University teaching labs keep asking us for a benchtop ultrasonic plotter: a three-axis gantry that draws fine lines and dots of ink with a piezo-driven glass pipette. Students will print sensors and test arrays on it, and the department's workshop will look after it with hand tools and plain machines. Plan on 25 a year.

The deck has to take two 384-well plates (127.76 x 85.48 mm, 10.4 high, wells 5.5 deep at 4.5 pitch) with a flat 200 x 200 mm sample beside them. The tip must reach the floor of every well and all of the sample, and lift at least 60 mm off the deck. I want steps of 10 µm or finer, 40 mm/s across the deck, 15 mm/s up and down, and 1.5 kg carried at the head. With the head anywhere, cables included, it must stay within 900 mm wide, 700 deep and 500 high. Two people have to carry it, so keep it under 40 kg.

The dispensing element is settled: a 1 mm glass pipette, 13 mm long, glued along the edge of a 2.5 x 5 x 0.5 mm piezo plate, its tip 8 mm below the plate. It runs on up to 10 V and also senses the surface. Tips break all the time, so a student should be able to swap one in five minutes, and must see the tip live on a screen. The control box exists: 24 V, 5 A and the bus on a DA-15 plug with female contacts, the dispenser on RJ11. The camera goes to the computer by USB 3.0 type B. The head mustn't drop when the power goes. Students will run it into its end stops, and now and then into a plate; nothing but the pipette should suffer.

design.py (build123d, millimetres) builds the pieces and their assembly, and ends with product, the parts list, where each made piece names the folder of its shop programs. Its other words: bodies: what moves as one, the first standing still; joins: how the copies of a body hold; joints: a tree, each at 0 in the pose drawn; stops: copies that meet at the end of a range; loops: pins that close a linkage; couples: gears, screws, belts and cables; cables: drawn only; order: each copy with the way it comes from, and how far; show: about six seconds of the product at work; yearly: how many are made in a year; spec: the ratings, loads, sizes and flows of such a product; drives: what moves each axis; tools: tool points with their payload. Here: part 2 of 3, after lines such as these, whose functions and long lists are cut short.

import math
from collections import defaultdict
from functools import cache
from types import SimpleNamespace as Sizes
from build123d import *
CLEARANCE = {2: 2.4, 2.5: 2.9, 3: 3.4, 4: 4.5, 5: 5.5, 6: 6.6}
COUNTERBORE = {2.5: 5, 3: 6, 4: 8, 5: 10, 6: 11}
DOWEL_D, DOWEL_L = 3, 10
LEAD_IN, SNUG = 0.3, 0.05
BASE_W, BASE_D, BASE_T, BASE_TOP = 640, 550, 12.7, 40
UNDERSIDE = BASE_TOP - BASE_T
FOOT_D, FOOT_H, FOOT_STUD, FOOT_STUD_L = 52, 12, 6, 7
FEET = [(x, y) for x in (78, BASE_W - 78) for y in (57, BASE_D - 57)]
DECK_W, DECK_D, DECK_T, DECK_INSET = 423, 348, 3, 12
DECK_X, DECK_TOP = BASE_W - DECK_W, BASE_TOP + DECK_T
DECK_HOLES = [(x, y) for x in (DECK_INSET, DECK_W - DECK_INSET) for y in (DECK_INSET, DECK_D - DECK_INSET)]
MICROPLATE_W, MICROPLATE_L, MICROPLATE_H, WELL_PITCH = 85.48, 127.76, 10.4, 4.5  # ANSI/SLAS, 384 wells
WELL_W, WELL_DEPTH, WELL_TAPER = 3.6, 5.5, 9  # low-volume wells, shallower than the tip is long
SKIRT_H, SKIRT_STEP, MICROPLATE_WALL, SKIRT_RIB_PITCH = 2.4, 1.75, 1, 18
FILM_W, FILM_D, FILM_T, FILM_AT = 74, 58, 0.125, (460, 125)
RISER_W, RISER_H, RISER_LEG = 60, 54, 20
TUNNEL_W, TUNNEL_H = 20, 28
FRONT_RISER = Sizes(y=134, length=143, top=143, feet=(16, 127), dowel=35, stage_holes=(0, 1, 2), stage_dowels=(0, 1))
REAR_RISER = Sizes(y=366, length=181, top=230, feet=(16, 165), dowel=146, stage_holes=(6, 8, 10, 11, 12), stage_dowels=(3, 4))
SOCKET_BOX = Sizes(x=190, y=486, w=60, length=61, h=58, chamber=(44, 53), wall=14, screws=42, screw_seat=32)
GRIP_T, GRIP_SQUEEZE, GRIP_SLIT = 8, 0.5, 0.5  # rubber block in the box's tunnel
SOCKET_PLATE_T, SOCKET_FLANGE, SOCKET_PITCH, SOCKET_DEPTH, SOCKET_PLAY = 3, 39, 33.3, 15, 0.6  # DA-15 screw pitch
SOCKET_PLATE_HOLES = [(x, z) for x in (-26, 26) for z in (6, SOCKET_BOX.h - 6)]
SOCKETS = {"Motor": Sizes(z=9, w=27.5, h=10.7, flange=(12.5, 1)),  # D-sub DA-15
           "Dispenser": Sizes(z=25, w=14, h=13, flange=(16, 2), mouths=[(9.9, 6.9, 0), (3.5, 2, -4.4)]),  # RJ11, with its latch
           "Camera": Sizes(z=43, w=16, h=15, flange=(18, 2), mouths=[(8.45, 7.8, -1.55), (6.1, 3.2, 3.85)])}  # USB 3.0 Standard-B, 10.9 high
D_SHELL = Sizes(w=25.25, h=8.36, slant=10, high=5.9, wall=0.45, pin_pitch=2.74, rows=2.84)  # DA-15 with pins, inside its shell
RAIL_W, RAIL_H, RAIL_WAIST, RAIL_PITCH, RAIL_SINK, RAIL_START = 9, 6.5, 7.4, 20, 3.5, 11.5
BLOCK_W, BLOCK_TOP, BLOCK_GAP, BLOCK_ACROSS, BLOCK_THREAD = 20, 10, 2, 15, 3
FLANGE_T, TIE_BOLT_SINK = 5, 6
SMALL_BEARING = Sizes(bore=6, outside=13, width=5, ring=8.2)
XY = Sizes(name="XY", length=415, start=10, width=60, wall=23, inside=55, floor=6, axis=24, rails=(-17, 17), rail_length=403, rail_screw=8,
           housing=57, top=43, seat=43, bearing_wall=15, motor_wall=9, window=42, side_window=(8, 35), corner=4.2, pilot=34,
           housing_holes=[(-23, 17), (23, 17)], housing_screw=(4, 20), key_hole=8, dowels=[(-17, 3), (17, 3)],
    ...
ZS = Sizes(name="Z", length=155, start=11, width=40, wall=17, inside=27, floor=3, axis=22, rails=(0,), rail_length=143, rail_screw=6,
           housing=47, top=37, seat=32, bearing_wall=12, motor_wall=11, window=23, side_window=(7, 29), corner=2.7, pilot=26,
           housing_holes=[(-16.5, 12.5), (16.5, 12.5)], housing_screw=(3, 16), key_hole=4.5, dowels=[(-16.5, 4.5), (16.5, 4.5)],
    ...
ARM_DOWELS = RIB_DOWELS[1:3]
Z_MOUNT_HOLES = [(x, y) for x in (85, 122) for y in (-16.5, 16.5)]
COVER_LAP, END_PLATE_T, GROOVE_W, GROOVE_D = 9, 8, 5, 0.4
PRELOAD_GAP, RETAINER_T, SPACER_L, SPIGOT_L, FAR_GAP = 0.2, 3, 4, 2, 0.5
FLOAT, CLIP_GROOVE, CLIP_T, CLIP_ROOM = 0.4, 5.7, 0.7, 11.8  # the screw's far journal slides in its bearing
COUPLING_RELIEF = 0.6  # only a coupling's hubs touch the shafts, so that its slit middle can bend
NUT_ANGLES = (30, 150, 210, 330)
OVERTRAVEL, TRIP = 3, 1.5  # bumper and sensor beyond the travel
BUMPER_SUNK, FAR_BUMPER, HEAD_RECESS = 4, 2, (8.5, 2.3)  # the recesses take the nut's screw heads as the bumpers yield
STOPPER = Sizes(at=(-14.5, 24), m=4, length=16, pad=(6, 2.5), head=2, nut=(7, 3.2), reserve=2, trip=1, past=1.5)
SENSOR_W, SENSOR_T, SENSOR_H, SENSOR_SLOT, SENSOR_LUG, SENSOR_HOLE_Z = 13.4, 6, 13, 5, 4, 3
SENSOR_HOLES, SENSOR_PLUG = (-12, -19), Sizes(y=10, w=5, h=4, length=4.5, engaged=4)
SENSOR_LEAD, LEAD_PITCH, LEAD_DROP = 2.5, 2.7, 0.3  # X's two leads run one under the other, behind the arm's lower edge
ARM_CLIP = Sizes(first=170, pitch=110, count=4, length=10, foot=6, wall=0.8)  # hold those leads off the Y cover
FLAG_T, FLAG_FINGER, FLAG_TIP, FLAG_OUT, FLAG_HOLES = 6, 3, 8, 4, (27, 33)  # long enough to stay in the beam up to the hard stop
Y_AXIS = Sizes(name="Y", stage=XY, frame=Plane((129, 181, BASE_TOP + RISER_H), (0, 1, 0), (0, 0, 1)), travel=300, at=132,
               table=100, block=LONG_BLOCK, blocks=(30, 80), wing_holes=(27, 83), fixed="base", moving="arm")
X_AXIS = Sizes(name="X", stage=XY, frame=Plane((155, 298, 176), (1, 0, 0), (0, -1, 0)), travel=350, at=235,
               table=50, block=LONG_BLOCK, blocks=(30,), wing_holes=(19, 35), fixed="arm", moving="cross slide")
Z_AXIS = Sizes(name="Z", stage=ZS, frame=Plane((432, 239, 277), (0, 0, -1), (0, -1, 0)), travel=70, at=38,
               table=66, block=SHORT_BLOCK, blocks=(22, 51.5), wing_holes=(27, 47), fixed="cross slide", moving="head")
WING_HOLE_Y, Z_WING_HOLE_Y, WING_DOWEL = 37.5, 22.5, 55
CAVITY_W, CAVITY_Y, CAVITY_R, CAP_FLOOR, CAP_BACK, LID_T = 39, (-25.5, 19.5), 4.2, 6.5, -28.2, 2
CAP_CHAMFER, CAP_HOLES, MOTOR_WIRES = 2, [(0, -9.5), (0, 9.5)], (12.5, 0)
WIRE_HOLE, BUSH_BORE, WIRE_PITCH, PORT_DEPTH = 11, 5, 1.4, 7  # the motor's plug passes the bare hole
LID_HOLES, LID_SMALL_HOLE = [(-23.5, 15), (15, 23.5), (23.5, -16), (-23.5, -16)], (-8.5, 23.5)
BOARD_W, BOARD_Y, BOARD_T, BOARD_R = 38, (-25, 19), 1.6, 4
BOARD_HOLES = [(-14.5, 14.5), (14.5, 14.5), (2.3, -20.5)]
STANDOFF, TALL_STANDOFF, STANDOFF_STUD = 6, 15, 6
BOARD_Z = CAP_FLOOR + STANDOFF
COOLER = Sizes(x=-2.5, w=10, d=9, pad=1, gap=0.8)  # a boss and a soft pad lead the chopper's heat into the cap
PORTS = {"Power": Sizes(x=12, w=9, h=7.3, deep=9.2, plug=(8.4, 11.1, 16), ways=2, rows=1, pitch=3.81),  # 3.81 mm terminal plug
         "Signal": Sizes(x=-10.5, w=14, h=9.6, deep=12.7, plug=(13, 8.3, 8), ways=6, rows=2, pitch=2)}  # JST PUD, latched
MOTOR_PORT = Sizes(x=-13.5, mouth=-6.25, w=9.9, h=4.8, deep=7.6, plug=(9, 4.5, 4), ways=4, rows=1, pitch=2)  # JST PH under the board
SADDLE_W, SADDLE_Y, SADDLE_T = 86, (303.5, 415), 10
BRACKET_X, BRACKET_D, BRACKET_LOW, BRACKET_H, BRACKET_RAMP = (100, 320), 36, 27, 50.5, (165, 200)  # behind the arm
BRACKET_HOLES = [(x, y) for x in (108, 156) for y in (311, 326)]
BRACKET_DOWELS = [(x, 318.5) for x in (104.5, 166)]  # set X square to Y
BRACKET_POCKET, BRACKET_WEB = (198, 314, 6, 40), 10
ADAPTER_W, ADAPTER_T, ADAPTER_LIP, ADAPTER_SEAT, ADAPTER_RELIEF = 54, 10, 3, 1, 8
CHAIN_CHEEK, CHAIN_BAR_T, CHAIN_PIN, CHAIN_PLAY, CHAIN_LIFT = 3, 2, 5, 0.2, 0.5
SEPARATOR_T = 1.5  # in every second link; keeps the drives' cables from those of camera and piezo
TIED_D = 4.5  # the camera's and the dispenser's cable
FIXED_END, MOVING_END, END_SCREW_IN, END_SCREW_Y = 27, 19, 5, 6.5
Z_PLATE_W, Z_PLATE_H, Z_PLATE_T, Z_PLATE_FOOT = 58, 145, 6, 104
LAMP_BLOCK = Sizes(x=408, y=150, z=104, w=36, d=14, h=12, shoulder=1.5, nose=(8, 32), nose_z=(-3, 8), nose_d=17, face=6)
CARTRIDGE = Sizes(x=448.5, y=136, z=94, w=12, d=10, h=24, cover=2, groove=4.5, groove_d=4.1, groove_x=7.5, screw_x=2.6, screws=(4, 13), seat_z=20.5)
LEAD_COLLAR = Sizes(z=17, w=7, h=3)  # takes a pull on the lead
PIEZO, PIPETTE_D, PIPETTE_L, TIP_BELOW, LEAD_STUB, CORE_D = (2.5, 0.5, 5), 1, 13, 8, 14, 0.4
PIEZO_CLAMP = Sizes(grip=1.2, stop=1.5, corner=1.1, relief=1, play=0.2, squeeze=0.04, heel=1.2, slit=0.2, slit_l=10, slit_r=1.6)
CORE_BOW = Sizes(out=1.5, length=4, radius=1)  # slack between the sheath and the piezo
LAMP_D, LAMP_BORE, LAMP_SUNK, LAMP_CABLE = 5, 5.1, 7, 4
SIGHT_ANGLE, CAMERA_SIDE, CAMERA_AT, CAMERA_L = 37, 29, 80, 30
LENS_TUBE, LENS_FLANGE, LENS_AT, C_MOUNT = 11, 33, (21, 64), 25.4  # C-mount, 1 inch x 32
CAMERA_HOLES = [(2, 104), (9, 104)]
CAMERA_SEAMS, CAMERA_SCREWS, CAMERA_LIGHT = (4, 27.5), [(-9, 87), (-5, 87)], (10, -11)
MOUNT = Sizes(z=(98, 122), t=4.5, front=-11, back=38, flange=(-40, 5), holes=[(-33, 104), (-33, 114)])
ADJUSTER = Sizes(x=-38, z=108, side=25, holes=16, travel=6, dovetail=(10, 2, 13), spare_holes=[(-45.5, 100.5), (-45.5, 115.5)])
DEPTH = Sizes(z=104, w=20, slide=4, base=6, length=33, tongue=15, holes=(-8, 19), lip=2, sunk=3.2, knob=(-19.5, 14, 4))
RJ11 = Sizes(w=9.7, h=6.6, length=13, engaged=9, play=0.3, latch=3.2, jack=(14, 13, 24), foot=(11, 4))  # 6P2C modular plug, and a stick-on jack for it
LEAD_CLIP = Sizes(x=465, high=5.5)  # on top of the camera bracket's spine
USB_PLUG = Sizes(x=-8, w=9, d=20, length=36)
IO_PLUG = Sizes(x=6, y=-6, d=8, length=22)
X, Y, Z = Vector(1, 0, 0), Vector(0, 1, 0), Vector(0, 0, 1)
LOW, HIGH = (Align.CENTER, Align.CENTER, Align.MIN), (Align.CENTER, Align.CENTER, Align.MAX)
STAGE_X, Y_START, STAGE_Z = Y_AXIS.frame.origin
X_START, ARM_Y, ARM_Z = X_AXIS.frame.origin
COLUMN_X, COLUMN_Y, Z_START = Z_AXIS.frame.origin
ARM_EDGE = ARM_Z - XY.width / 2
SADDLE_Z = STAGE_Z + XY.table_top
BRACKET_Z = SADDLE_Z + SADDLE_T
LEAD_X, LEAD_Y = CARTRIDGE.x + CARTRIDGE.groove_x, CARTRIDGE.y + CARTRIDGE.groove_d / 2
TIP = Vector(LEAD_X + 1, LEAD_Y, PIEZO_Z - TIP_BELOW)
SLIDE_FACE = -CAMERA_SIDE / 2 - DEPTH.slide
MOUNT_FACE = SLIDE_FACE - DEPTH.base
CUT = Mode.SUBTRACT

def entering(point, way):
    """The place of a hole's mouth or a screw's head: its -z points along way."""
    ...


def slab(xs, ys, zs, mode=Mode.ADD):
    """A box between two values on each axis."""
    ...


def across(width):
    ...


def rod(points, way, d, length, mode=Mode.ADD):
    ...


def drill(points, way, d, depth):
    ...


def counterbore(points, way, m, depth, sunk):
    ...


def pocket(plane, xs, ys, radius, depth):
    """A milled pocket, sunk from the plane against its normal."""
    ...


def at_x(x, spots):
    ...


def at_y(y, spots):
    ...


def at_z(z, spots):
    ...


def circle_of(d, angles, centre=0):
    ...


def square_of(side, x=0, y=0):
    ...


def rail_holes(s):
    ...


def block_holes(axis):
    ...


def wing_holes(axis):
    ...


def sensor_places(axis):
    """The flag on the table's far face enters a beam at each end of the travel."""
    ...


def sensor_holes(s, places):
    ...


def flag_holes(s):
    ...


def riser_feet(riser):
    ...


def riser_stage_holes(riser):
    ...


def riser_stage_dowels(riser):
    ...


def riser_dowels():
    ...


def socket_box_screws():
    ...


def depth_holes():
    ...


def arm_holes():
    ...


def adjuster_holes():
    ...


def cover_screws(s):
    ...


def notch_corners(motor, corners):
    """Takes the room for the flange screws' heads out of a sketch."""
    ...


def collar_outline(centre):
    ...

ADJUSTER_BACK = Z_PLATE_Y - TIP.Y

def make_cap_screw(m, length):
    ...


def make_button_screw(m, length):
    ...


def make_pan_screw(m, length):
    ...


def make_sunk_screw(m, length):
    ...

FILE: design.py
def make_lock_nut(m, flats, high):
    with BuildPart() as nut:
        with BuildSketch():
            RegularPolygon(flats / 2, 6, major_radius=False)
            Circle(m / 2, mode=CUT)
        extrude(amount=high)
        with BuildSketch(Plane((0, flats / 2, high / 2), X, Y)):  # the set screw's socket
            RegularPolygon(0.75, 6, major_radius=False)
        extrude(amount=-1.2, mode=CUT)
    return nut.part


def make_dowel():
    with BuildPart() as pin:
        Cylinder(DOWEL_D / 2, DOWEL_L, align=LOW)
        chamfer(pin.edges().filter_by(GeomType.CIRCLE), LEAD_IN)
    return pin.part


def make_circlip():
    inner, wide, lug, lug_w, gap, hole = CLIP_GROOVE / 2, 1.3, 2.7, 2.4, 1.5, 1.2  # DIN 471, 6 x 0.7
    with BuildPart() as clip:
        with BuildSketch() as flat:
            with Locations((0, 0.2 * wide)):
                Circle(inner + 0.8 * wide)
            with Locations([(x, -0.6 * inner) for x in across(gap + lug_w)]):
                Rectangle(lug_w, inner + lug, align=(Align.CENTER, Align.MAX))
            Circle(inner + lug, mode=Mode.INTERSECT)
            Circle(inner, mode=CUT)
            Rectangle(gap, inner + 2 * lug, align=(Align.CENTER, Align.MAX), mode=CUT)
            fillet(flat.vertices(), 0.15 * wide)
            with Locations([(x, -math.sqrt((inner + lug - hole) ** 2 - x**2)) for x in across(gap + lug_w)]):
                Circle(hole / 2, mode=CUT)
        extrude(amount=CLIP_T)
    return clip.part


def make_standoff(length):
    with BuildPart() as post:
        with BuildSketch():
            RegularPolygon(2.75, 6, major_radius=False)
        extrude(amount=length)
        Cylinder(1.5, STANDOFF_STUD, align=HIGH)
        drill([(0, 0, length)], -Z, 3, 5.2)
    return post.part


def make_wire_bush():
    with BuildPart() as bush:
        Cylinder(WIRE_HOLE / 2 + 0.3, CAP_FLOOR, align=HIGH)
        Cylinder(WIRE_HOLE / 2 + 0.8, 1, align=LOW)
        Hole(BUSH_BORE / 2)
        slab((0, WIRE_HOLE), across(0.3), (-CAP_FLOOR, 1), CUT)  # the slit by which it goes round the wires
    return bush.part


def make_foot():
    with BuildPart() as foot:
        with BuildSketch(Plane.XZ):
            with BuildLine():
                stud = UNDERSIDE + FOOT_STUD_L
                Polyline((8, FOOT_H), (8, UNDERSIDE), (FOOT_STUD / 2, UNDERSIDE), (FOOT_STUD / 2, stud), (0, stud), (0, 0), (FOOT_D / 2, 0), (FOOT_D / 2, 3))
                RadiusArc((FOOT_D / 2, 3), (8, FOOT_H), -26)
            make_face()
        revolve(axis=Axis.Z)
    return foot.part


# ================================================================ Bought: guides and drives
def rail_section(play):
    w, n, h = RAIL_W / 2 + play, RAIL_WAIST / 2 + play, RAIL_H
    with BuildSketch(Plane.YZ) as section:
        Polygon((0, 0), (w, 0), (w, 0.45 * h), (n, 0.58 * h), (n, 0.68 * h), (w, 0.8 * h), (w, h + play), (0, h + play), align=None)
        mirror(about=Plane.YZ)
    return section.sketch


def make_rail(s):
    with BuildPart() as rail:
        extrude(rail_section(0), amount=s.rail_length, dir=X)
        holes = [(x - RAIL_START, 0, RAIL_H) for x, y in rail_holes(s) if y == s.rails[0]]
        drill(holes, -Z, 3.5, RAIL_H)
        drill(holes, -Z, 6, RAIL_SINK)
    return rail.part


def block_threads(block):
    return [(x, y, BLOCK_TOP) for x in across(block.pitch) for y in across(BLOCK_ACROSS)]


def make_guide_block(block):
    with BuildPart() as carriage:
        slab(across(block.steel), across(BLOCK_W), (BLOCK_GAP, BLOCK_TOP))
        slab(across(block.length), across(BLOCK_W - 0.6), (BLOCK_GAP, BLOCK_TOP - 0.4))  # end caps with their wipers
        extrude(rail_section(0.05), amount=block.length, dir=X, both=True, mode=CUT)
        drill(block_threads(block), -Z, 3, BLOCK_THREAD)
    return carriage.part


def bearing_face(s):
    """Where the screw's shoulder meets the fixed bearings."""
    return 2 * s.bearing.width - PRELOAD_GAP - s.bearing_wall


def make_ball_screw(s):
    far = s.length + FAR_GAP - bearing_face(s)
    with BuildPart() as screw:
        rod([(0, 0, 0)], Z, s.screw, far - 2)  # the ball thread, at its major diameter
        rod([(0, 0, 0)], Z, 8, far - FLOAT)
        rod([(0, 0, 0)], Z, SMALL_BEARING.bore, far + SMALL_BEARING.width + 2)
        rod([(0, 0, 0)], -Z, s.bearing.bore, s.journal)
        rod([(0, 0, 0)], -Z, s.drive, s.journal + s.drive_end)
        ends = screw.edges().filter_by(GeomType.CIRCLE).sort_by(Axis.Z)
        chamfer([ends[0], ends[-1]], LEAD_IN)
        with BuildSketch(Plane.XY.offset(far + SMALL_BEARING.width + FLOAT)):  # circlip groove
            Circle(SMALL_BEARING.bore)
            Circle(CLIP_GROOVE / 2, mode=CUT)
        extrude(amount=0.8, mode=CUT)
    return screw.part


def make_ball_nut(s):
    d, flats, t = s.flange
    with BuildPart() as nut:
        Cylinder(d / 2, t, align=HIGH)
        Box(d, flats, t, align=HIGH, mode=Mode.INTERSECT)
        Cylinder(s.nut / 2, s.nut_body, align=LOW)
        chamfer(nut.edges().filter_by(GeomType.CIRCLE).sort_by(Axis.Z)[-1], 0.8)
        Hole(s.screw / 2)
        drill(at_z(0, circle_of(s.nut_circle, NUT_ANGLES)), -Z, CLEARANCE[s.nut_screw[1]], t)
    return nut.part


def ring(inside, outside, width):
    with BuildPart() as part:
        Cylinder(outside / 2, width, align=LOW)
        Hole(inside / 2)
    return part.part


def make_inner_ring(bearing):
    return ring(bearing.bore, bearing.ring, bearing.width)


def make_outer_ring(bearing):
    return ring(bearing.ring + 0.2, bearing.outside, bearing.width)


def make_coupling(s):
    """A slit clamp coupling; z = 0 is its motor end."""
    d, length = s.coupling
    hub = length / 4
    with BuildPart() as coupling:
        Cylinder(d / 2, length, align=LOW)
        chamfer(coupling.edges().filter_by(GeomType.CIRCLE), 0.4)
        drill([(0, 0, 0)], Z, s.motor.shaft, hub)
        drill([(0, 0, length)], -Z, s.drive, hub)
        drill([(0, 0, hub)], Z, s.motor.shaft + COUPLING_RELIEF, length - 2 * hub)
        for k in range(5):
            z = hub + k * (length - 2 * hub - 0.5) / 4
            slab(((-1) ** k * d, (-1) ** k * -0.32 * d), (-d, d), (z, z + 0.5), CUT)
        for z, screw in (((0, hub), hub / 2), ((length - hub, length), length - hub / 2)):
            slab((0, d), across(0.6), z, CUT)
            drill([(0.31 * d, d / 2, screw)], -Y, 0.26 * d, 0.3 * d)  # each hub's clamp screw
            rod([(0.31 * d, 0.2 * d, screw)], Y, 0.22 * d, 0.12 * d)
    return coupling.part


def motor_length(motor, top, length, corner):
    with BuildSketch(Plane.XY.offset(top)) as outline:
        Rectangle(motor.side, motor.side)
        if motor.notch and top < 0:
            notch_corners(motor, square_of(motor.bolts))
        else:
            chamfer(outline.vertices(), corner)
    extrude(outline.sketch, amount=-length)


def make_motor_caps(motor):
    with BuildPart() as caps:
        motor_length(motor, 0, FLANGE_T if motor.notch else motor.front, 2)
        if motor.notch:
            motor_length(motor, -FLANGE_T, motor.front - FLANGE_T, 2)
        motor_length(motor, motor.rear - motor.length, motor.rear, 2)
        rod([(0, 0, 0)], Z, motor.pilot, motor.boss)
        drill([(0, 0, motor.boss)], -Z, motor.shaft + 0.2, motor.boss + FLANGE_T)
        drill(at_z(0, square_of(motor.bolts)), -Z, motor.hole, motor.length)
        drill(at_z(-motor.length, CAP_HOLES), Z, 3, 6.5)
        if not motor.notch:
            drill(at_z(-motor.length, square_of(motor.bolts)), Z, COUNTERBORE[3], TIE_BOLT_SINK)
    return caps.part


def make_motor_stator(motor):
    with BuildPart() as stator:
        motor_length(motor, -motor.front, motor.length - motor.front - motor.rear, 6)
        drill(at_z(0, square_of(motor.bolts)), -Z, motor.hole, motor.length)
    return stator.part


def make_motor_shaft(motor):
    with BuildPart() as shaft:
        rod([(0, 0, motor.reach)], -Z, motor.shaft, motor.reach + FLANGE_T - 0.2)
        chamfer(shaft.edges().sort_by(Axis.Z)[-1], LEAD_IN)
        slab(across(motor.shaft), (motor.shaft / 2 - 0.5, motor.shaft), (motor.reach - 15, motor.reach), CUT)
    return shaft.part


def make_bumper(s, proud):
    with BuildPart() as pin:
        rod([(0, 0, -BUMPER_SUNK)], Z, s.bumper + 0.2, BUMPER_SUNK + proud)  # squeezed in its hole
        chamfer(pin.edges().filter_by(GeomType.CIRCLE), 0.5)
    return pin.part


def make_stopper():
    """A set screw with a urethane pad, whose face lies at z = 0."""
    (d, pad), shank = STOPPER.pad, STOPPER.pad[1] + STOPPER.head
    with BuildPart() as stopper:
        Cylinder(d / 2, shank, align=LOW)
        chamfer(stopper.edges().sort_by(Axis.Z)[0], pad / 5)
        rod([(0, 0, shank)], Z, STOPPER.m, STOPPER.length)
        with BuildSketch(Plane.XY.offset(shank + STOPPER.length)):
            RegularPolygon(1, 6, major_radius=False)
        extrude(amount=-2.5, mode=CUT)
    return stopper.part


def sensor_plug_nose(mode, grip=0):
    p = SENSOR_PLUG
    slab((0, p.engaged), across(p.w - 0.6 + grip), across(p.h - 1), mode)
    slab((0, p.engaged), across(1), (0, p.h / 2), mode)  # key


def sensor_port(s):
    return Vector(-SENSOR_T / 2, s.sensor_side * SENSOR_PLUG.y, SENSOR_HOLE_Z)


def make_limit_sensor(s):
    """A slot sensor; it lies against the channel at y = 0, with its beam at x = 0, and slides on its two screws."""
    out, slot = s.sensor_side, (SENSOR_HOLES[1] - STOPPER.reserve, SENSOR_HOLES[0] + 1)
    with BuildPart() as sensor:
        slab(across(SENSOR_T), (0, out * SENSOR_W), (0.2, SENSOR_H))
        slab(across(SENSOR_T), [out * (SENSOR_W + k * SENSOR_SLOT) / 2 for k in (-1, 1)], (FLAG_TIP - 2, SENSOR_H), CUT)
        slab((slot[0] - 4, 0), (0, out * SENSOR_LUG), (0.2, 2 * SENSOR_HOLE_Z))
        with BuildSketch(Plane((sum(slot) / 2, 0, SENSOR_HOLE_Z), X, out * Y)):
            SlotCenterToCenter(slot[1] - slot[0], 3.2)
        extrude(amount=SENSOR_LUG, mode=CUT)
        with Locations(sensor_port(s)):
            sensor_plug_nose(CUT)
    return sensor.part


def make_sensor_plug():
    p = SENSOR_PLUG
    with BuildPart() as plug:
        slab((-p.length, 0), across(p.w), across(p.h))
        sensor_plug_nose(Mode.ADD, grip=0.06)
    return plug.part


def make_thermal_pad():
    with BuildPart() as pad:
        Box(COOLER.w, COOLER.d, COOLER.pad, align=LOW)
    return pad.part


# ================================================================ Bought: plugs, chains, optics, labware
def plug_nose(port, mode, grip=0):
    slab(across(port.w - 2 + grip), (0, port.deep - 2.5), (1, port.h - 1), mode)
    slab((1 - port.w / 2, 2 - port.w / 2), (0, port.deep - 2.5), (0.5, 1), mode)  # key


def plug_ways(port):
    """Where the wires enter a plug: across, and above the board."""
    return [((k - (port.ways - 1) / 2) * port.pitch, port.h / 2 + (row - (port.rows - 1) / 2) * port.pitch) for k in range(port.ways) for row in range(port.rows)]


def make_header(port):
    with BuildPart() as header:
        slab(across(port.w), (0, port.deep), (0, port.h))
        plug_nose(port, CUT)
    return header.part


def make_plug(port):
    w, h, length = port.plug
    with BuildPart() as plug:
        slab(across(w), (-length, 0), (0.1, h))
        plug_nose(port, Mode.ADD, grip=0.06)
        drill([(x, -length, z) for x, z in plug_ways(port)], Y, 0.6 * port.pitch, 2)
    return plug.part


def d_outline(plane, wall):
    with BuildSketch(plane) as outline:
        Trapezoid(D_SHELL.w + 2 * wall, D_SHELL.h + 2 * wall, 90 - D_SHELL.slant, rotation=180)
        fillet(outline.vertices(), 2.5 + wall)
    return outline.sketch


def make_socket(socket):
    high, t = socket.flange
    face, d = Plane.XY.offset(t), D_SHELL
    with BuildPart() as body:
        with BuildSketch():
            RectangleRounded(SOCKET_FLANGE, high, 1.5)
        extrude(amount=t)
        slab(across(socket.w), across(socket.h), (-SOCKET_DEPTH, 0))
        drill([(x, 0, 0) for x in across(SOCKET_PITCH)], Z, 3.2, t)
        if socket is SOCKETS["Motor"]:
            extrude(d_outline(face, d.wall), amount=d.high)
            extrude(d_outline(face, 0), amount=d.high, mode=CUT)
            rod([((k - (pins - 1) / 2) * d.pin_pitch, y, t) for pins, y in zip((7, 8), across(d.rows)) for k in range(pins)], Z, 1, d.high - 0.5)
        else:
            for w, h, y in socket.mouths:
                slab(across(w), (y - h / 2, y + h / 2), (t - 9, t), CUT)
    return body.part


def cheek_pair(chain, outline, start, end):
    """Both side plates of a link, from start to end within its width."""
    for side in (-1, 1):
        extrude(outline.moved(Pos(0, side * (chain.wide / 2 - start), 0)), amount=end - start, dir=-side * Y)


def chain_pin(chain, x):
    for side in (-1, 1):
        rod([(x, side * (chain.wide / 2 - 0.3), 0)], -side * Y, CHAIN_PIN, CHAIN_CHEEK - 0.3)


OUTER_CHEEK, INNER_CHEEK = (0, (CHAIN_CHEEK - CHAIN_PLAY) / 2), ((CHAIN_CHEEK + CHAIN_PLAY) / 2, CHAIN_CHEEK)


def make_chain_link(chain, separated=False):
    """The eye lies at x = 0 in the outer cheeks, the pin at x = pitch on the inner ones."""
    r, p = chain.high / 2, chain.pitch
    with BuildSketch(Plane.XZ) as outer:
        Circle(r)
        Rectangle(p - 0.6 * r, 2 * r, align=(Align.MIN, Align.CENTER))
        Circle((CHAIN_PIN + CHAIN_PLAY) / 2, mode=CUT)
        with Locations((p, 0)):
            Circle(r + 0.4, mode=CUT)
    inner = mirror(outer.sketch, Plane.YZ.offset(p / 2))
    with BuildSketch(Plane.XZ) as web:
        with Locations((p / 2, 0)):
            Rectangle(p - 1.2 * r, 2 * r)
        with Locations((0, 0), (p, 0)):
            Circle(r + 0.4, mode=CUT)
    with BuildPart() as link:
        cheek_pair(chain, outer.sketch, *OUTER_CHEEK)
        cheek_pair(chain, inner, *INNER_CHEEK)
        cheek_pair(chain, web.sketch, 0, CHAIN_CHEEK)
        chain_pin(chain, p)
        for side in (-1, 1):
            rod([(p, side * (chain.wide / 2 - INNER_CHEEK[0]), 0)], -side * Y, CHAIN_PIN + 1, INNER_CHEEK[1] - INNER_CHEEK[0])
            slab(((p - chain.bar) / 2, (p + chain.bar) / 2), across(chain.wide - 2 * CHAIN_CHEEK + 0.02), (side * (r - CHAIN_BAR_T), side * r))
        if separated:
            slab(((p - chain.bar) / 2, (p + chain.bar) / 2), [chain.separator + y for y in across(SEPARATOR_T)], across(chain.high))
    return link.part


def make_chain_end(chain, moving):
    """An end bracket: its pivot lies at the origin, its foot behind it and below."""
    r, length = chain.high / 2, MOVING_END if moving else FIXED_END
    sole = -r - CHAIN_LIFT
    with BuildSketch(Plane.XZ) as cheek:
        Circle(r)
        Polygon((0, -r), (0, r), (-r / 2, r), (-length, 5 - r), (-length, -r), align=None)
        if moving:
            Circle((CHAIN_PIN + CHAIN_PLAY) / 2, mode=CUT)
    with BuildSketch(Plane.XZ) as full:
        Polygon((-0.6 * r, -r), (-0.6 * r, 0.8 * r), (-length, 5 - r), (-length, -r), align=None)
        Circle(r + 0.4, mode=CUT)
    with BuildPart() as end:
        cheek_pair(chain, cheek.sketch, *(OUTER_CHEEK if moving else INNER_CHEEK))
        cheek_pair(chain, full.sketch, 0, CHAIN_CHEEK)
        slab((-length, -0.8 * r), across(chain.wide), (sole, CHAIN_BAR_T - r))
        if not moving:
            chain_pin(chain, 0)
        drill([(END_SCREW_IN - length, y, sole) for y in across(2 * END_SCREW_Y)], Z, CLEARANCE[3], r)
    return end.part


def make_cable_tie():
    with BuildPart() as tie:
        with BuildSketch():
            SlotOverall(2 * TIED_D + 2, TIED_D + 2)
            with Locations((0, TIED_D / 2)):
                Rectangle(4, 3.5, align=(Align.CENTER, Align.MIN))
                Rectangle(1, 7, align=(Align.CENTER, Align.MIN))
            SlotOverall(2 * TIED_D, TIED_D, mode=CUT)
        extrude(amount=1.25, both=True)
    return tie.part


def make_lead_clip():
    """The lead snaps in from above, along y."""
    with BuildPart() as clip:
        with BuildSketch(Plane.XZ):
            Circle(TIED_D / 2 + 1)
            Rectangle(4, LEAD_CLIP.high, align=(Align.CENTER, Align.MAX))
            Circle(TIED_D / 2, mode=CUT)
            Rectangle(0.7 * TIED_D, TIED_D, align=(Align.CENTER, Align.MIN), mode=CUT)
        extrude(amount=Z_PLATE_T / 2, both=True)
    return clip.part


def make_sensor_lead_clip():
    """Sticks to the back of the X channel, whose lower edge is the x axis; the two leads snap in from below."""
    c, high = ARM_CLIP, LEAD_PITCH + SENSOR_LEAD
    with BuildPart() as clip:
        with BuildSketch(Plane.YZ):
            Rectangle(2 * c.wall, c.foot, align=Align.MIN)
            with Locations((LEAD_PITCH, -LEAD_DROP - LEAD_PITCH / 2)):
                SlotOverall(high + 2 * c.wall, SENSOR_LEAD + 2 * c.wall, rotation=90)
                SlotOverall(high, SENSOR_LEAD, rotation=90, mode=CUT)
                Rectangle(0.7 * SENSOR_LEAD, high, align=(Align.CENTER, Align.MAX), mode=CUT)
        extrude(amount=c.length / 2, both=True)
    return clip.part


CORES = [(TIP.X - LEAD_X - (PIPETTE_D + PIEZO[0] - PIEZO_CLAMP.grip) / 2, y) for y in across(PIEZO[1] + CORE_D)]


def make_dispenser_lead():
    with BuildPart() as sheath:
        rod([(0, 0, CARTRIDGE.h)], -Z, CARTRIDGE.groove, LEAD_STUB)
        extrude(collar_outline(Z * LEAD_COLLAR.z), amount=CARTRIDGE.groove_d / 2, both=True)
        drill(at_z(CARTRIDGE.h, CORES), -Z, CORE_D, LEAD_STUB)
    return sheath.part


def make_dispenser_core():
    """One of the lead's two wires; its stripped end is bowed, so that the lead doesn't pull on the piezo."""
    b, middle = CORE_BOW, (PIEZO[2] + CARTRIDGE.h - LEAD_STUB) / 2
    with BuildPart() as core:
        with BuildLine(Plane.XZ) as path:
            FilletPolyline((0, PIEZO[2] / 2), (0, middle - b.length / 2), (b.out, middle), (0, middle + b.length / 2), (0, CARTRIDGE.h), radius=b.radius)
        with BuildSketch(Plane.XY.offset(PIEZO[2] / 2)):
            Circle(CORE_D / 2)
        sweep(path=path.line)
    return core.part


def make_dispenser_jack():
    """Its mouth lies at z = 0; the latch presses the plug onto the floor opposite."""
    w, h, length = RJ11.jack
    with BuildPart() as jack:
        slab(across(w), across(h), (-length, 0))
        slab(across(RJ11.foot[0]), (-h / 2 - RJ11.foot[1], 0), (-RJ11.foot[0], 0))
        slab(across(RJ11.w + RJ11.play), (-RJ11.h / 2, RJ11.h / 2 + RJ11.play), (-RJ11.engaged, 0), CUT)
        slab(across(RJ11.latch + RJ11.play), (0, RJ11.h / 2 + 2), (-RJ11.engaged, 0), CUT)
    return jack.part


def make_dispenser_plug():
    with BuildPart() as plug:
        slab(across(RJ11.w), across(RJ11.h), (-RJ11.engaged, RJ11.length - RJ11.engaged))
        slab(across(RJ11.latch), (0, RJ11.h / 2 + 2.04), (2 - RJ11.engaged, 3))
    return plug.part


def make_piezo():
    with BuildPart() as plate:
        slab((-PIEZO[0], 0), across(PIEZO[1]), (0, PIEZO[2]))
    return plate.part


def make_pipette():
    with BuildPart() as glass:
        with BuildSketch(Plane.XZ):
            r = PIPETTE_D / 2
            Polygon((0.015, 0), (0.05, 0), (r, 6), (r, PIPETTE_L), (0.3, PIPETTE_L), (0.3, 6), align=None)
        revolve(axis=Axis.Z)
    return glass.part


def make_lamp():
    with BuildPart() as lamp:
        Cylinder(LAMP_D / 2, LAMP_SUNK + 4, align=LOW)
        fillet(lamp.edges().sort_by(Axis.Z)[-1], 2.4)
    return lamp.part

def make_camera():
    back = CAMERA_AT + CAMERA_L
    with BuildPart() as camera:
        slab(across(CAMERA_SIDE), across(CAMERA_SIDE), (CAMERA_AT, back))
        chamfer(camera.edges().filter_by(Axis.Z), 1)
        for z in CAMERA_SEAMS:
            with BuildSketch(Plane.XY.offset(CAMERA_AT + z)):
                Rectangle(CAMERA_SIDE + 1, CAMERA_SIDE + 1)
                RectangleRounded(CAMERA_SIDE - 0.6, CAMERA_SIDE - 0.6, 2, mode=CUT)
            extrude(amount=0.3, mode=CUT)
        drill(at_y(-CAMERA_SIDE / 2, CAMERA_SCREWS), Y, 2.4, 0.6)
        rod(at_y(0.6 - CAMERA_SIDE / 2, CAMERA_SCREWS), -Y, 1.8, 0.4)
        rod(at_z(back, [CAMERA_LIGHT]), Z, 2, 0.6)
        drill([(0, 0, CAMERA_AT)], Z, C_MOUNT, 6)
        drill(at_x(-CAMERA_SIDE / 2, CAMERA_HOLES + [(-8, CAMERA_AT + 9), (8, CAMERA_AT + 9)]), X, 3, 4)
        slab((USB_PLUG.x - 1, USB_PLUG.x + 1), across(12), (back - 5, back), CUT)
        drill([(IO_PLUG.x, IO_PLUG.y, back)], -Z, IO_PLUG.d - 2, 5)
    return camera.part


def make_lens():
    start, flange = LENS_AT
    with BuildPart() as lens:
        rod([(0, 0, start)], Z, LENS_TUBE, flange - start)
        rod([(0, 0, flange - 3)], Z, LENS_TUBE + 4, 3)
        rod([(0, 0, flange)], Z, LENS_FLANGE, 8)
        rod([(0, 0, flange)], Z, CAMERA_SIDE - 1, CAMERA_AT - flange)
        rod([(0, 0, CAMERA_AT)], Z, C_MOUNT, 4)
        chamfer([e for e in lens.edges().filter_by(GeomType.CIRCLE) if e.radius > LENS_FLANGE / 2 - 0.1], 0.8)
        drill([(0, 0, start)], Z, LENS_TUBE - 3, 2)
    return lens.part


def make_usb_plug():
    p = USB_PLUG
    with BuildPart() as plug:
        with BuildSketch(Plane.YZ):
            Polygon((-p.d / 2, 0), (p.d / 2, 0), (p.d / 2, 22), (5, p.length), (-5, p.length), (-p.d / 2, 22), align=None)
        extrude(amount=p.w / 2, both=True)
        slab(across(2.06), across(12), (-5, 0))
        rod([(0, y, 22) for y in across(p.d - 4)], Z, 4, 9)  # locking screws
    return plug.part


def make_lamp_plug():
    with BuildPart() as plug:
        Cylinder(IO_PLUG.d / 2, IO_PLUG.length - 8, align=LOW)
        with Locations((0, 0, IO_PLUG.length - 8)):
            Cone(IO_PLUG.d / 2 - 0.5, 2.5, 8, align=LOW)
        Cylinder(IO_PLUG.d / 2 - 0.97, 5, align=HIGH)
    return plug.part


ADJUSTER_X, ADJUSTER_Z = [[centre + side for side in across(ADJUSTER.side)] for centre in (ADJUSTER.x, ADJUSTER.z)]
ADJUSTER_STEP = (ADJUSTER_BACK - MOUNT.back) / 3
ADJUSTER_LOCKS = [(ADJUSTER_X[0], MOUNT.back + 3.2, ADJUSTER.z + dz) for dz in (-1, 7)]
KNOB_SCREWS = [((ADJUSTER.x - 5, MOUNT.back + 1.5 * ADJUSTER_STEP, ADJUSTER_Z[1]), -Z),
               ((ADJUSTER_X[0], MOUNT.back + 1.5 * ADJUSTER_STEP, ADJUSTER.z - 4), X)]  # hold the knobs' brackets


def adjuster_layer(k):
    return MOUNT.back + k * ADJUSTER_STEP + 0.3 * (k > 0), MOUNT.back + (k + 1) * ADJUSTER_STEP - 0.3 * (k < 2)


def dovetail(k, play=0, mode=Mode.ADD):
    """The tongue of an outer plate, or with play its groove in the middle one."""
    neck, deep, length = ADJUSTER.dovetail
    root = Vector(ADJUSTER.x, ADJUSTER_BACK - ADJUSTER_STEP if k else MOUNT.back + ADJUSTER_STEP, ADJUSTER.z)
    with BuildSketch(Plane(root, Z if k else X, X if k else Z)) as section:
        Trapezoid(neck + 2 * play, deep + play, 120, align=(Align.CENTER, Align.MIN))
    extrude(section.sketch, amount=(length + ADJUSTER.travel * (play > 0)) / 2, both=True, mode=mode)


def make_adjuster_plate(k):
    """Counted from the camera's side: the first slides on the second to focus, the second across on the third."""
    with BuildPart() as plate:
        slab(ADJUSTER_X, adjuster_layer(k), ADJUSTER_Z)
        slab((ADJUSTER_X[0] + 5, ADJUSTER_X[1] - 5), [MOUNT.back + n * ADJUSTER_STEP for n in (k, k + 1)], (ADJUSTER_Z[0] + 5, ADJUSTER_Z[1] - 5))
        if k == 1:
            for outer in (0, 2):
                dovetail(outer, 0.02, CUT)
            for point, way in KNOB_SCREWS:
                drill([point], way, 2, 2.5)
        else:
            dovetail(k)
        if k == 0:
            drill(at_y(MOUNT.back, MOUNT.holes), Y, 3, 6)
            drill(at_y(MOUNT.back, ADJUSTER.spare_holes), Y, 3, 4)
            drill(ADJUSTER_LOCKS, X, 2, 2.5)
        if k == 2:
            drill(at_y(ADJUSTER_BACK, adjuster_holes()), -Y, 3, 5)
    return plate.part


def make_adjuster_knobs():
    """The two feed screws' knobs, on brackets that stand off the middle plate."""
    a, front, middle = ADJUSTER, MOUNT.back, adjuster_layer(1)
    left, high, off = ADJUSTER_X[0], ADJUSTER_Z[1], a.travel / 2
    with BuildPart() as knobs:
        slab((a.x - 11, a.x + 1), middle, (high, high + off))
        slab((a.x - 11, a.x + 1), (front + 1, middle[1]), (high + off, high + off + 2))
        slab((left - off, left), middle, (a.z - 11, a.z + 3))
        slab((left - off - 2, left - off), (middle[0], front + 18), (a.z - 11, a.z + 3))
        for start, way, d in (((a.x - 5, front + 6, high + off + 2), Z, 11), ((left - off - 2, front + 12, a.z - 4), -X, 13)):
            rod([start], way, 5, 2.5)
            rod([Vector(start) + way * 2.5], way, d, 7)
        for point, way in KNOB_SCREWS:
            rod([point], way, 2, 2)
    return knobs.part


def make_adjuster_locks():
    a, low = ADJUSTER, ADJUSTER_Z[0]
    with BuildPart() as locks:
        slab((ADJUSTER_X[0] - 2, a.x + 20), adjuster_layer(0), (low - 7, low))
        rod([(a.x + dx, MOUNT.back, low - 3.5) for dx in (-8, 2)], -Y, 4.5, 2)
        rod(ADJUSTER_LOCKS, -X, 4.5, 3)
        rod(ADJUSTER_LOCKS, X, 2, 2)
    return locks.part


DEPTH_Z = [DEPTH.z + z for z in across(DEPTH.w)]
KNOB_AT = Vector(DEPTH.knob[0], -CAMERA_SIDE / 2 - DEPTH.lip, DEPTH.z)


def depth_dovetail(play=0, mode=Mode.ADD):
    neck, deep, _ = ADJUSTER.dovetail
    with BuildSketch(Plane((SLIDE_FACE, sum(y for y, _ in CAMERA_HOLES) / 2, DEPTH.z), Z, -Y)) as section:
        Trapezoid(neck + 2 * play, deep + play, 120, align=(Align.CENTER, Align.MIN))
    extrude(section.sketch, amount=(DEPTH.tongue + ADJUSTER.travel * (play > 0)) / 2, both=True, mode=mode)


def make_depth_base():
    with BuildPart() as base:
        slab((MOUNT_FACE, SLIDE_FACE), (MOUNT.front, MOUNT.front + DEPTH.length), DEPTH_Z)
        depth_dovetail(0.02, CUT)
        drill(at_x(MOUNT_FACE, depth_holes()), X, 3, DEPTH.base)
        drill(at_x(MOUNT_FACE, CAMERA_HOLES), X, COUNTERBORE[3] + 0.2, DEPTH.base)  # the way to the camera's screws
    return base.part


def make_depth_slide():
    """Its lip carries the knob, and squares the camera."""
    face, neck = -CAMERA_SIDE / 2, SLIDE_FACE - ADJUSTER.dovetail[1]
    with BuildPart() as slide:
        slab((SLIDE_FACE, face), across(CAMERA_SIDE), DEPTH_Z)
        slab((KNOB_AT.X - 4, face + DEPTH.lip), (KNOB_AT.Y, face), [DEPTH.z + z for z in across(DEPTH.knob[1])])
        depth_dovetail()
        counterbore(at_x(neck, CAMERA_HOLES), X, 3, face - neck, DEPTH.sunk)
        drill([KNOB_AT], Y, 3, DEPTH.lip)
    return slide.part


def make_depth_knob():
    _, d, high = DEPTH.knob
    with BuildPart() as knob:
        Cylinder(d / 2, high, align=LOW)
        chamfer(knob.edges().sort_by(Axis.Z)[-1], 0.5)
        with PolarLocations(d / 2, 30):
            Box(0.5, 0.5, high, rotation=(0, 0, 45), align=LOW, mode=CUT)
        Cylinder(1.5, DEPTH.lip, align=HIGH)
    return knob.part


def make_microplate():
    w, length, wall = MICROPLATE_W - 2 * SKIRT_STEP, MICROPLATE_L - 2 * SKIRT_STEP, MICROPLATE_WALL
    with BuildPart() as well:
        with BuildSketch():
            Rectangle(WELL_W, WELL_W)
        extrude(amount=-WELL_DEPTH, taper=WELL_TAPER)
    with BuildPart() as plate:
        with BuildSketch():
            RectangleRounded(MICROPLATE_W, MICROPLATE_L, 3.18)
        extrude(amount=SKIRT_H)
        with BuildSketch():
            RectangleRounded(w, length, 2)
            with GridLocations(0, SKIRT_RIB_PITCH, 1, 7):  # ribs between the skirt and the top
                Rectangle(w + SKIRT_STEP, wall)
            with GridLocations(SKIRT_RIB_PITCH, 0, 5, 1):
                Rectangle(wall, length + SKIRT_STEP)
        extrude(amount=MICROPLATE_H)
        under = MICROPLATE_H - WELL_DEPTH - wall
        pocket(Plane.XY.offset(under), across(w - 2 * wall), across(length - 2 * wall), wall, under)
        with Locations((0, 0, MICROPLATE_H)), GridLocations(WELL_PITCH, WELL_PITCH, 16, 24):
            add(well.part, mode=CUT)
    return plate.part


def make_film_sample():
    with BuildPart() as film:
        Box(FILM_W, FILM_D, FILM_T, align=LOW)
    return film.part


# ================================================================ Putting it together
PLACES, BODIES = defaultdict(list), defaultdict(list, base=[])
ORDER, JOINS, JOINTS, STOPS, COUPLES, DRIVES, LOOPS, CABLES = [], [], [], [], [], [], [], []
WORLD = Plane.XY
SCREWS = {"Cap": ("ISO4762", make_cap_screw), "Button": ("ISO7380", make_button_screw),
          "Pan": ("ISO7045", make_pan_screw), "Countersunk": ("ISO10642", make_sunk_screw)}
FASTENERS = {}


def listed(vector):
    return [round(v, 3) for v in Vector(vector)]


def turned(frame, way):
    return frame.from_local_coords(way) - frame.origin


def fit(name, body, *places, frame=WORLD):
    """Sets copies of a piece on a body and gives their names."""
    first = len(PLACES[name]) + 1
    PLACES[name] += [frame.location * place for place in places]
    copies = [f"{name}-{first + k}" for k in range(len(places))]
    BODIES[body] += copies
    return copies


def put(copies, side, travel, frame=WORLD):
    return {"put": copies, "from": listed(turned(frame, side)), "travel": travel}


def group(name, steps):
    ORDER.append({"group": name, "steps": steps})
    return ["@" + name]


def join(kind, copies, other):
    JOINS.extend([copy, other[0], kind] for copy in copies)


def screws(kind, m, length, body, points, way, frame=WORLD, of=""):
    """Sets a row of screws and gives the step that drives them in."""
    name = f"{kind} screw M{m}x{length}" + f" {of}".rstrip()
    FASTENERS[name] = Sizes(kind=kind, m=m, length=length, of=of)
    return put(fit(name, body, *[entering(p, way) for p in points], frame=frame), -way, length + 1, frame)


def dowels(body, holder, points, way, frame=WORLD):
    """Presses dowels half into a piece."""
    pins = fit("Dowel", body, *[entering(Vector(p) + way * DOWEL_L / 2, way) for p in points], frame=frame)
    join("press", pins, holder)
    return put(pins, -way, DOWEL_L, frame)


def facing(x, y, z, side=1):
    """In a stage: a place whose z points along the travel, or against it."""
    return Plane((x, y, z), side * Y, side * X).location


def motor_face(s):
    return -s.housing - s.plate_t


def cap_frame(axis):
    s = axis.stage
    return Plane(axis.frame.location * facing(motor_face(s) - s.motor.length, 0, s.axis, -1))


MOTOR_PORT_AT = Plane((MOTOR_PORT.x, MOTOR_PORT.mouth, BOARD_Z), -X, -Z)


def plug_place(port):
    return Pos(port.x, BOARD_Y[0], BOARD_Z + BOARD_T)


def fit_guides(axis):
    s, f, at = axis.stage, axis.frame, axis.at
    channel = fit(f"{s.name} channel", axis.fixed, Pos(), frame=f)
    rails = fit(f"{axis.name} rail", axis.fixed, *[Pos(RAIL_START, y, s.floor) for y in s.rails], frame=f)
    steps = [{"put": channel}, put(rails, Z, s.wall, f),
             screws("Cap", 3, s.rail_screw, axis.fixed, at_z(s.floor + RAIL_H - RAIL_SINK, rail_holes(s)), -Z, f)]
    for x in axis.blocks:
        blocks = fit(f"{axis.name} guide block", axis.moving, *[Pos(at + x, y, s.floor) for y in s.rails], frame=f)
        steps.append(put(blocks, X, s.length - at, f))
    steps += [dowels(axis.fixed, channel, at_x(0, s.dowels), X, f), dowels(axis.fixed, channel, at_x(s.length, s.dowels), -X, f)]
    return channel, steps


def fit_screw_drive(axis):
    s, f, at, rotor = axis.stage, axis.frame, axis.at, f"{axis.name} screw"
    on_axis = lambda name, body, x: fit(name, body, facing(x, 0, s.axis), frame=f)
    table = fit(f"{axis.name} table", axis.moving, Pos(at, 0, 0), frame=f)
    screw, nut = on_axis(f"{s.name} ball screw", rotor, bearing_face(s)), on_axis(f"{s.name} ball nut", axis.moving, at)
    carriage = group(f"{axis.name} table and screw", [
        {"put": table}, put(screw + nut, -X, s.length + 20 - at, f),
        screws(*s.nut_screw, axis.moving, at_x(at - s.flange[2], circle_of(s.nut_circle, NUT_ANGLES, s.axis)), X, f)])
    housing, end = fit(f"{s.name} housing", axis.fixed, Pos(), frame=f), fit(f"{s.name} end plate", axis.fixed, Pos(s.length, 0, 0), frame=f)
    bumpers = fit("Long bumper" if s is XY else "Z bumper", axis.fixed, *[facing(0, *spot) for spot in s.bumpers], frame=f)
    join("press", bumpers, housing)
    housed = group(f"{axis.name} housing", [{"put": housing}, put(bumpers, X, 10, f)])
    housing_screws = screws("Cap", *s.housing_screw, axis.fixed, at_x(-s.bearing_wall, s.housing_holes), X, f, of="stainless" * (s is XY))
    if s is ZS:  # dropped in through the windows, and driven through the key holes
        housing_screws = [{"put": [copy], "path": [listed(turned(f, move)) for move in (-X * (s.housing_screw[1] + 1), Y * math.copysign(10, y))]}
                          for copy, (y, _) in zip(housing_screws["put"], s.housing_holes)]
    else:
        housing_screws = [{**housing_screws, "travel": s.housing}]
    steps = [put(carriage, Z, s.top, f),
             screws("Cap", 3, s.block_screw, axis.moving, [(at + x, y, s.block_seat) for x, y in block_holes(axis)], -Z, f),
             put(housed, -X, 50, f), *housing_screws]
    outer_face = -s.bearing_wall - PRELOAD_GAP
    for x in (outer_face + s.bearing.width, outer_face):
        rings = on_axis(f"{s.name} bearing inner ring", rotor, x) + on_axis(f"{s.name} bearing outer ring", axis.fixed, x)
        steps.append(put(rings, -X, s.housing, f))
    far = s.length + FAR_GAP
    clip = on_axis("Circlip", rotor, far + SMALL_BEARING.width + FLOAT)
    far_rings = on_axis("Far bearing inner ring", rotor, far) + on_axis("Far bearing outer ring", axis.fixed, far)
    join("glue", far_rings[1:], end)  # retaining compound
    last = s.start + axis.travel + (OVERTRAVEL if s is XY else STOPPER.past)
    if s is XY:
        far_stops = fit("Short bumper", axis.fixed, *[facing(s.length, *spot, -1) for spot in s.bumpers], frame=f)
        join("press", far_stops, end)
        stopped = [put(far_stops, -X, 10, f)]
    else:
        far_stops = fit("Z stopper", axis.fixed, facing(last + axis.table, *STOPPER.at), frame=f)
        stopped = [put(far_stops, -X, STOPPER.length, f), put(fit("Stopper nut", axis.fixed, facing(s.length + END_PLATE_T, *STOPPER.at), frame=f), X, 10, f)]
    ended = group(f"{axis.name} end plate", [{"put": end}, *stopped, put(far_rings, -X, 10, f)])
    steps += [put(on_axis(f"{s.name} bearing retainer", axis.fixed, outer_face - RETAINER_T), -X, s.housing, f),
              {**screws("Cap", 3, 8, axis.fixed, at_x(outer_face - RETAINER_T, circle_of(s.retainer_circle, s.retainer_angles, s.axis)), X, f), "travel": s.housing},
              put(on_axis(f"{s.name} bearing spacer", rotor, outer_face - SPACER_L), -X, s.housing, f),
              put(on_axis(f"{s.name} lock nut", rotor, outer_face - SPACER_L - s.lock_nut[1]), -X, s.housing, f),
              put(ended, X, 15, f), put(clip, X, 5, f),
              screws("Cap", 3, 12, axis.fixed, at_x(s.length + END_PLATE_T, s.end_holes), -X, f)]
    travel = [s.start - OVERTRAVEL - at, last - at]
    along = {"at": listed(f.from_local_coords((at, 0, s.axis))), "axis": listed(f.x_dir)}
    JOINTS.append({"name": axis.name, "type": "slide", "on": axis.fixed, "moves": axis.moving, **along, "range": travel})
    JOINTS.append({"name": rotor, "type": "hinge", "on": axis.fixed, "moves": rotor, **along})
    STOPS.extend({"joint": axis.name, "at": end, "between": table + stops[:1]} for end, stops in zip(travel, (bumpers, far_stops)))
    COUPLES.append({"follows": rotor, "drive": axis.name, "ratio": -360 / s.lead, "between": screw + nut, "unit": True})
    return screw, steps


def fit_motor(axis, screw):
    s, f, face, rotor = axis.stage, axis.frame, motor_face(axis.stage), f"{axis.name} screw"
    on_axis = lambda name, body, x: fit(name, body, facing(x, 0, s.axis), frame=f)
    coupling = on_axis(f"{s.name} coupling", rotor, bearing_face(s) - s.journal - FAR_GAP - s.coupling[1])
    stator, shaft = on_axis(f"{s.name} motor stator", axis.fixed, face), on_axis(f"{s.name} motor shaft", rotor, face)
    join("clamp", screw + shaft, coupling)
    # The boards' sense resistors hold each phase to 0.9 A, at which X and Y stall at 700 N and Z at 500 N; the rated thrust and the speed are estimates
    DRIVES.append({"joint": axis.name, "by": stator + shaft, **s.thrust})
    bolts = square_of(s.motor.bolts, 0, s.axis)
    # The coupling is clamped on the motor first; only its other clamp screw can be reached through the windows.
    motor = group(f"{axis.name} motor", [{"put": on_axis(f"{s.name} motor caps", axis.fixed, face) + stator + shaft}, put(coupling, X, s.motor.reach, f)])
    return [put(on_axis(f"{s.name} motor plate", axis.fixed, face), -X, 10, f),
            screws("Cap", 3, s.plate_screw, axis.fixed, at_x(face + 3.5, s.plate_holes), X, f),
            put(motor, -X, s.housing, f),
            screws("Cap", 4, 12, axis.fixed, at_x(face - FLANGE_T, bolts), X, f, of="stainless") if s is XY else
            screws("Cap", 3, 40, axis.fixed, at_x(face - s.motor.length + TIE_BOLT_SINK, bolts), X, f)]


def fit_driver(axis):
    s, f, body = axis.stage, cap_frame(axis), axis.fixed
    board = fit("Driver board", body, Pos(0, 0, BOARD_Z), frame=f)
    headers, plugs = [[fit(f"{name} {part}", body, plug_place(port), frame=f) for name, port in PORTS.items()] for part in ("header", "plug")]
    motor_header, motor_plug = [fit(f"Motor {part}", body, MOTOR_PORT_AT.location, frame=f) for part in ("header", "plug")]
    for header, plug in zip(headers + [motor_header], plugs + [motor_plug]):
        join("solder", header, board)
        join("press", plug, header)  # held by its contacts, and by detents or a latch
    cap, bush = fit(f"{s.name} driver cap", body, Pos(), frame=f), fit("Wire bush", body, Pos(*MOTOR_WIRES, CAP_FLOOR), frame=f)
    pad = fit("Thermal pad", body, Pos(COOLER.x, 0, BOARD_Z - COOLER.gap), frame=f)
    join("press", bush, cap)
    join("glue", pad, cap)  # self-adhesive
    steps = [put(cap, Z, 10, f), put(bush, Z, s.cap, f), put(pad, Z, s.cap, f),
             {**screws("Cap", 3, 12, body, at_z(CAP_FLOOR, CAP_HOLES), -Z, f), "travel": s.cap + 10},
             put(fit("Standoff", body, *[Pos(x, y, CAP_FLOOR) for x, y in BOARD_HOLES], frame=f), Z, s.cap, f),
             put(group(f"{axis.name} driver", [{"put": board}, put(sum(headers, []), Z, 5, f), put(motor_header, -Z, 5, f), put(motor_plug, -Y, 10, f)]), Z, s.cap, f)]
    if s is XY:
        steps += [{**screws("Pan", 3, 6, body, at_z(BOARD_Z + BOARD_T, BOARD_HOLES), -Z, f, of="stainless"), "travel": s.cap},
                  put(fit("XY lid", body, Pos(0, 0, s.cap), frame=f), Z, 5, f),
                  screws("Pan", 3, 8, body, at_z(s.cap + LID_T, LID_HOLES), -Z, f, of="stainless"),
                  screws("Pan", 2, 6, body, at_z(s.cap + LID_T, [LID_SMALL_HOLE]), -Z, f, of="stainless")]
    else:
        steps += [put(fit("Tall standoff", body, *[Pos(x, y, BOARD_Z + BOARD_T) for x, y in BOARD_HOLES], frame=f), Z, s.cap, f),
                  put(fit("Z lid", body, Pos(0, 0, s.cap), frame=f), Z, 5, f),
                  screws("Countersunk", 3, 6, body, at_z(s.cap + s.cover_t, BOARD_HOLES), -Z, f)]
    return steps + [put(sum(plugs, []), -Y, 15, f)]


def fit_limits_and_cover(axis):
    s, f, side, far_face = axis.stage, axis.frame, axis.stage.sensor_side, axis.at + axis.table
    places = [Pos(x, side * s.width / 2, s.sensor_lift) for x in sensor_places(axis)]
    sensors = fit(f"{s.name} limit sensor", axis.fixed, *places, frame=f)
    plugs = fit("Sensor plug", axis.fixed, *[place * Pos(sensor_port(s)) for place in places], frame=f)
    for plug, sensor in zip(plugs, sensors):
        join("press", [plug], [sensor])  # latched
    flag = fit("Limit flag", axis.moving, facing(far_face + FLAG_T * (side < 0), flag_holes(s)[0][0], 0, side), frame=f)
    return [put(sensors, side * Y, 10, f),
            screws("Button", 3, 8, axis.fixed, [Vector(p) + Y * side * SENSOR_LUG for p in sensor_holes(s, sensor_places(axis))], -side * Y, f),
            put(plugs, -X, 6, f), put(flag, X, 10, f), screws("Button", 3, 12, axis.moving, at_x(far_face + FLAG_T, flag_holes(s)), -X, f),
            put(fit(f"{s.name} cover", axis.fixed, Pos(0, 0, s.seat), frame=f), Z, 15, f),
            screws("Countersunk", 3, s.cover_screw, axis.fixed, at_z(s.seat + s.cover_t, cover_screws(s)), -Z, f)]


def fit_stage(axis):
    """Builds a stage on the bench; gives its channel and its steps."""
    channel, guides = fit_guides(axis)
    screw, drive = fit_screw_drive(axis)
    return channel, guides + drive + fit_motor(axis, screw) + fit_driver(axis) + fit_limits_and_cover(axis)


def fit_base_and_y_stage():
    channel, steps = fit_stage(Y_AXIS)
    for name, riser, pin in zip(("Front riser", "Rear riser"), (FRONT_RISER, REAR_RISER), riser_dowels()):
        f = Plane((STAGE_X, riser.y, BASE_TOP))
        block = fit(name, "base", f.location)
        steps += [dowels("base", channel, at_z(RISER_H, riser_stage_dowels(riser)), Z, f), put(block, -Z, 10),
                  screws("Cap", 5, 35, "base", at_z(TUNNEL_H, riser_stage_holes(riser)), Z, f), dowels("base", block, at_z(BASE_TOP, [pin]), Z)]
    stage, deck = group("Y stage", steps), Plane((DECK_X, 0, BASE_TOP))
    ORDER.extend([
        {"put": fit("Base plate", "base", Pos(0, 0, BASE_TOP))}, put(stage, Z, 20),
        screws("Cap", 6, 16, "base", [(STAGE_X + x, r.y + y, UNDERSIDE + 6.5) for r in (FRONT_RISER, REAR_RISER) for x, y in riser_feet(r)], Z),
        put(fit("Foot", "base", *[Pos(x, y, 0) for x, y in FEET]), -Z, 15), put(fit("Deck", "base", deck.location), Z, 10),
        screws("Countersunk", 4, 10, "base", at_z(DECK_T, DECK_HOLES), -Z, deck, of="stainless")])


BOX_FRAME = Plane((SOCKET_BOX.x, SOCKET_BOX.y, BASE_TOP))
SOCKET_FRAME = Plane(BOX_FRAME.origin + Y * SOCKET_BOX.length, -X, Y)
GRIP_FRAME = Plane(BOX_FRAME.origin + Y * (SOCKET_BOX.wall + GRIP_T) / 2, X, -Y)


def fit_socket_box():
    f, box, grip = SOCKET_FRAME, fit("Socket box", "base", BOX_FRAME.location), fit("Cord grip", "base", GRIP_FRAME.location)
    join("clamp", grip, box)  # squeezed between the tunnel's walls, and onto the base by the box's screws
    steps = [{"put": box}, put(grip, -Z, RISER_H), put(fit("Socket plate", "base", f.location), Y, 10),
             screws("Button", 3, 8, "base", at_z(SOCKET_PLATE_T, SOCKET_PLATE_HOLES), -Z, f)]
    for name, socket in SOCKETS.items():
        holes = [(x, socket.z, SOCKET_PLATE_T + socket.flange[1]) for x in across(SOCKET_PITCH)]
        steps += [put(fit(f"{name} socket", "base", Pos(0, socket.z, SOCKET_PLATE_T), frame=f), Y, 20),
                  put(fit("Jack post", "base", *[Pos(hole) for hole in holes], frame=f), Y, 10) if name == "Motor" else
                  screws("Pan", 3, 6, "base", holes, -Z, f, of="stainless")]
    ORDER.extend([put(group("socket box", steps), Z, 10), screws("Cap", 5, 40, "base", at_z(SOCKET_BOX.screw_seat, socket_box_screws()), -Z, BOX_FRAME)])


def fit_arm():
    channel, steps = fit_stage(X_AXIS)
    clips = fit("Sensor lead clip", "arm", *[Pos(ARM_CLIP.first + k * ARM_CLIP.pitch, ARM_Y, ARM_EDGE) for k in range(ARM_CLIP.count)])
    join("glue", clips, channel)  # self-adhesive, on the degreased channel
    steps += [dowels("arm", channel, [(x, 0, 0) for x in ARM_DOWELS], Z, X_AXIS.frame),
              put(fit("Arm bracket", "arm", Pos(0, ARM_Y, BRACKET_Z)), Y, 10),
              screws("Cap", 5, 20, "arm", at_y(ARM_Y + BRACKET_WEB, arm_holes()), -Y), put(clips, Y, BRACKET_D)]
    arm, f, at = group("arm", steps), Y_AXIS.frame, Y_AXIS.at
    saddle = fit("Saddle", "arm", Pos(STAGE_X, SADDLE_Y[0], SADDLE_Z))
    ORDER.extend([
        dowels("arm", ["Y table-1"], [(at + WING_DOWEL, y, XY.table_top) for y in across(2 * WING_HOLE_Y)], -Z, f), put(saddle, Z, 10),
        screws("Cap", 5, 20, "arm", [(at + x, y, XY.table_top + SADDLE_T) for x, y in wing_holes(Y_AXIS)], -Z, f),
        dowels("arm", saddle, at_z(BRACKET_Z, BRACKET_DOWELS), -Z),
        put(arm, Z, 20), screws("Cap", 5, 30, "arm", at_z(BRACKET_Z + BRACKET_LOW - 6, BRACKET_HOLES), -Z)])


def fit_column():
    _, steps = fit_stage(Z_AXIS)
    steps += [put(fit("Z adapter", "cross slide", Pos(COLUMN_X, COLUMN_Y, ARM_Z)), Y, 10),
              screws("Cap", 3, 12, "cross slide", at_z(4 - ADAPTER_T, Z_MOUNT_HOLES), Z, Z_AXIS.frame)]
    column = group("column", steps)
    ORDER.extend([put(column, -Y, 20),
                  screws("Cap", 4, 30, "cross slide", [(X_AXIS.at + x, y, XY.bridge[0] + 3) for x, y in wing_holes(X_AXIS)], Z, X_AXIS.frame)])


LAMP_BLOCK_AT = Vector(LAMP_BLOCK.x, LAMP_BLOCK.y, LAMP_BLOCK.z)
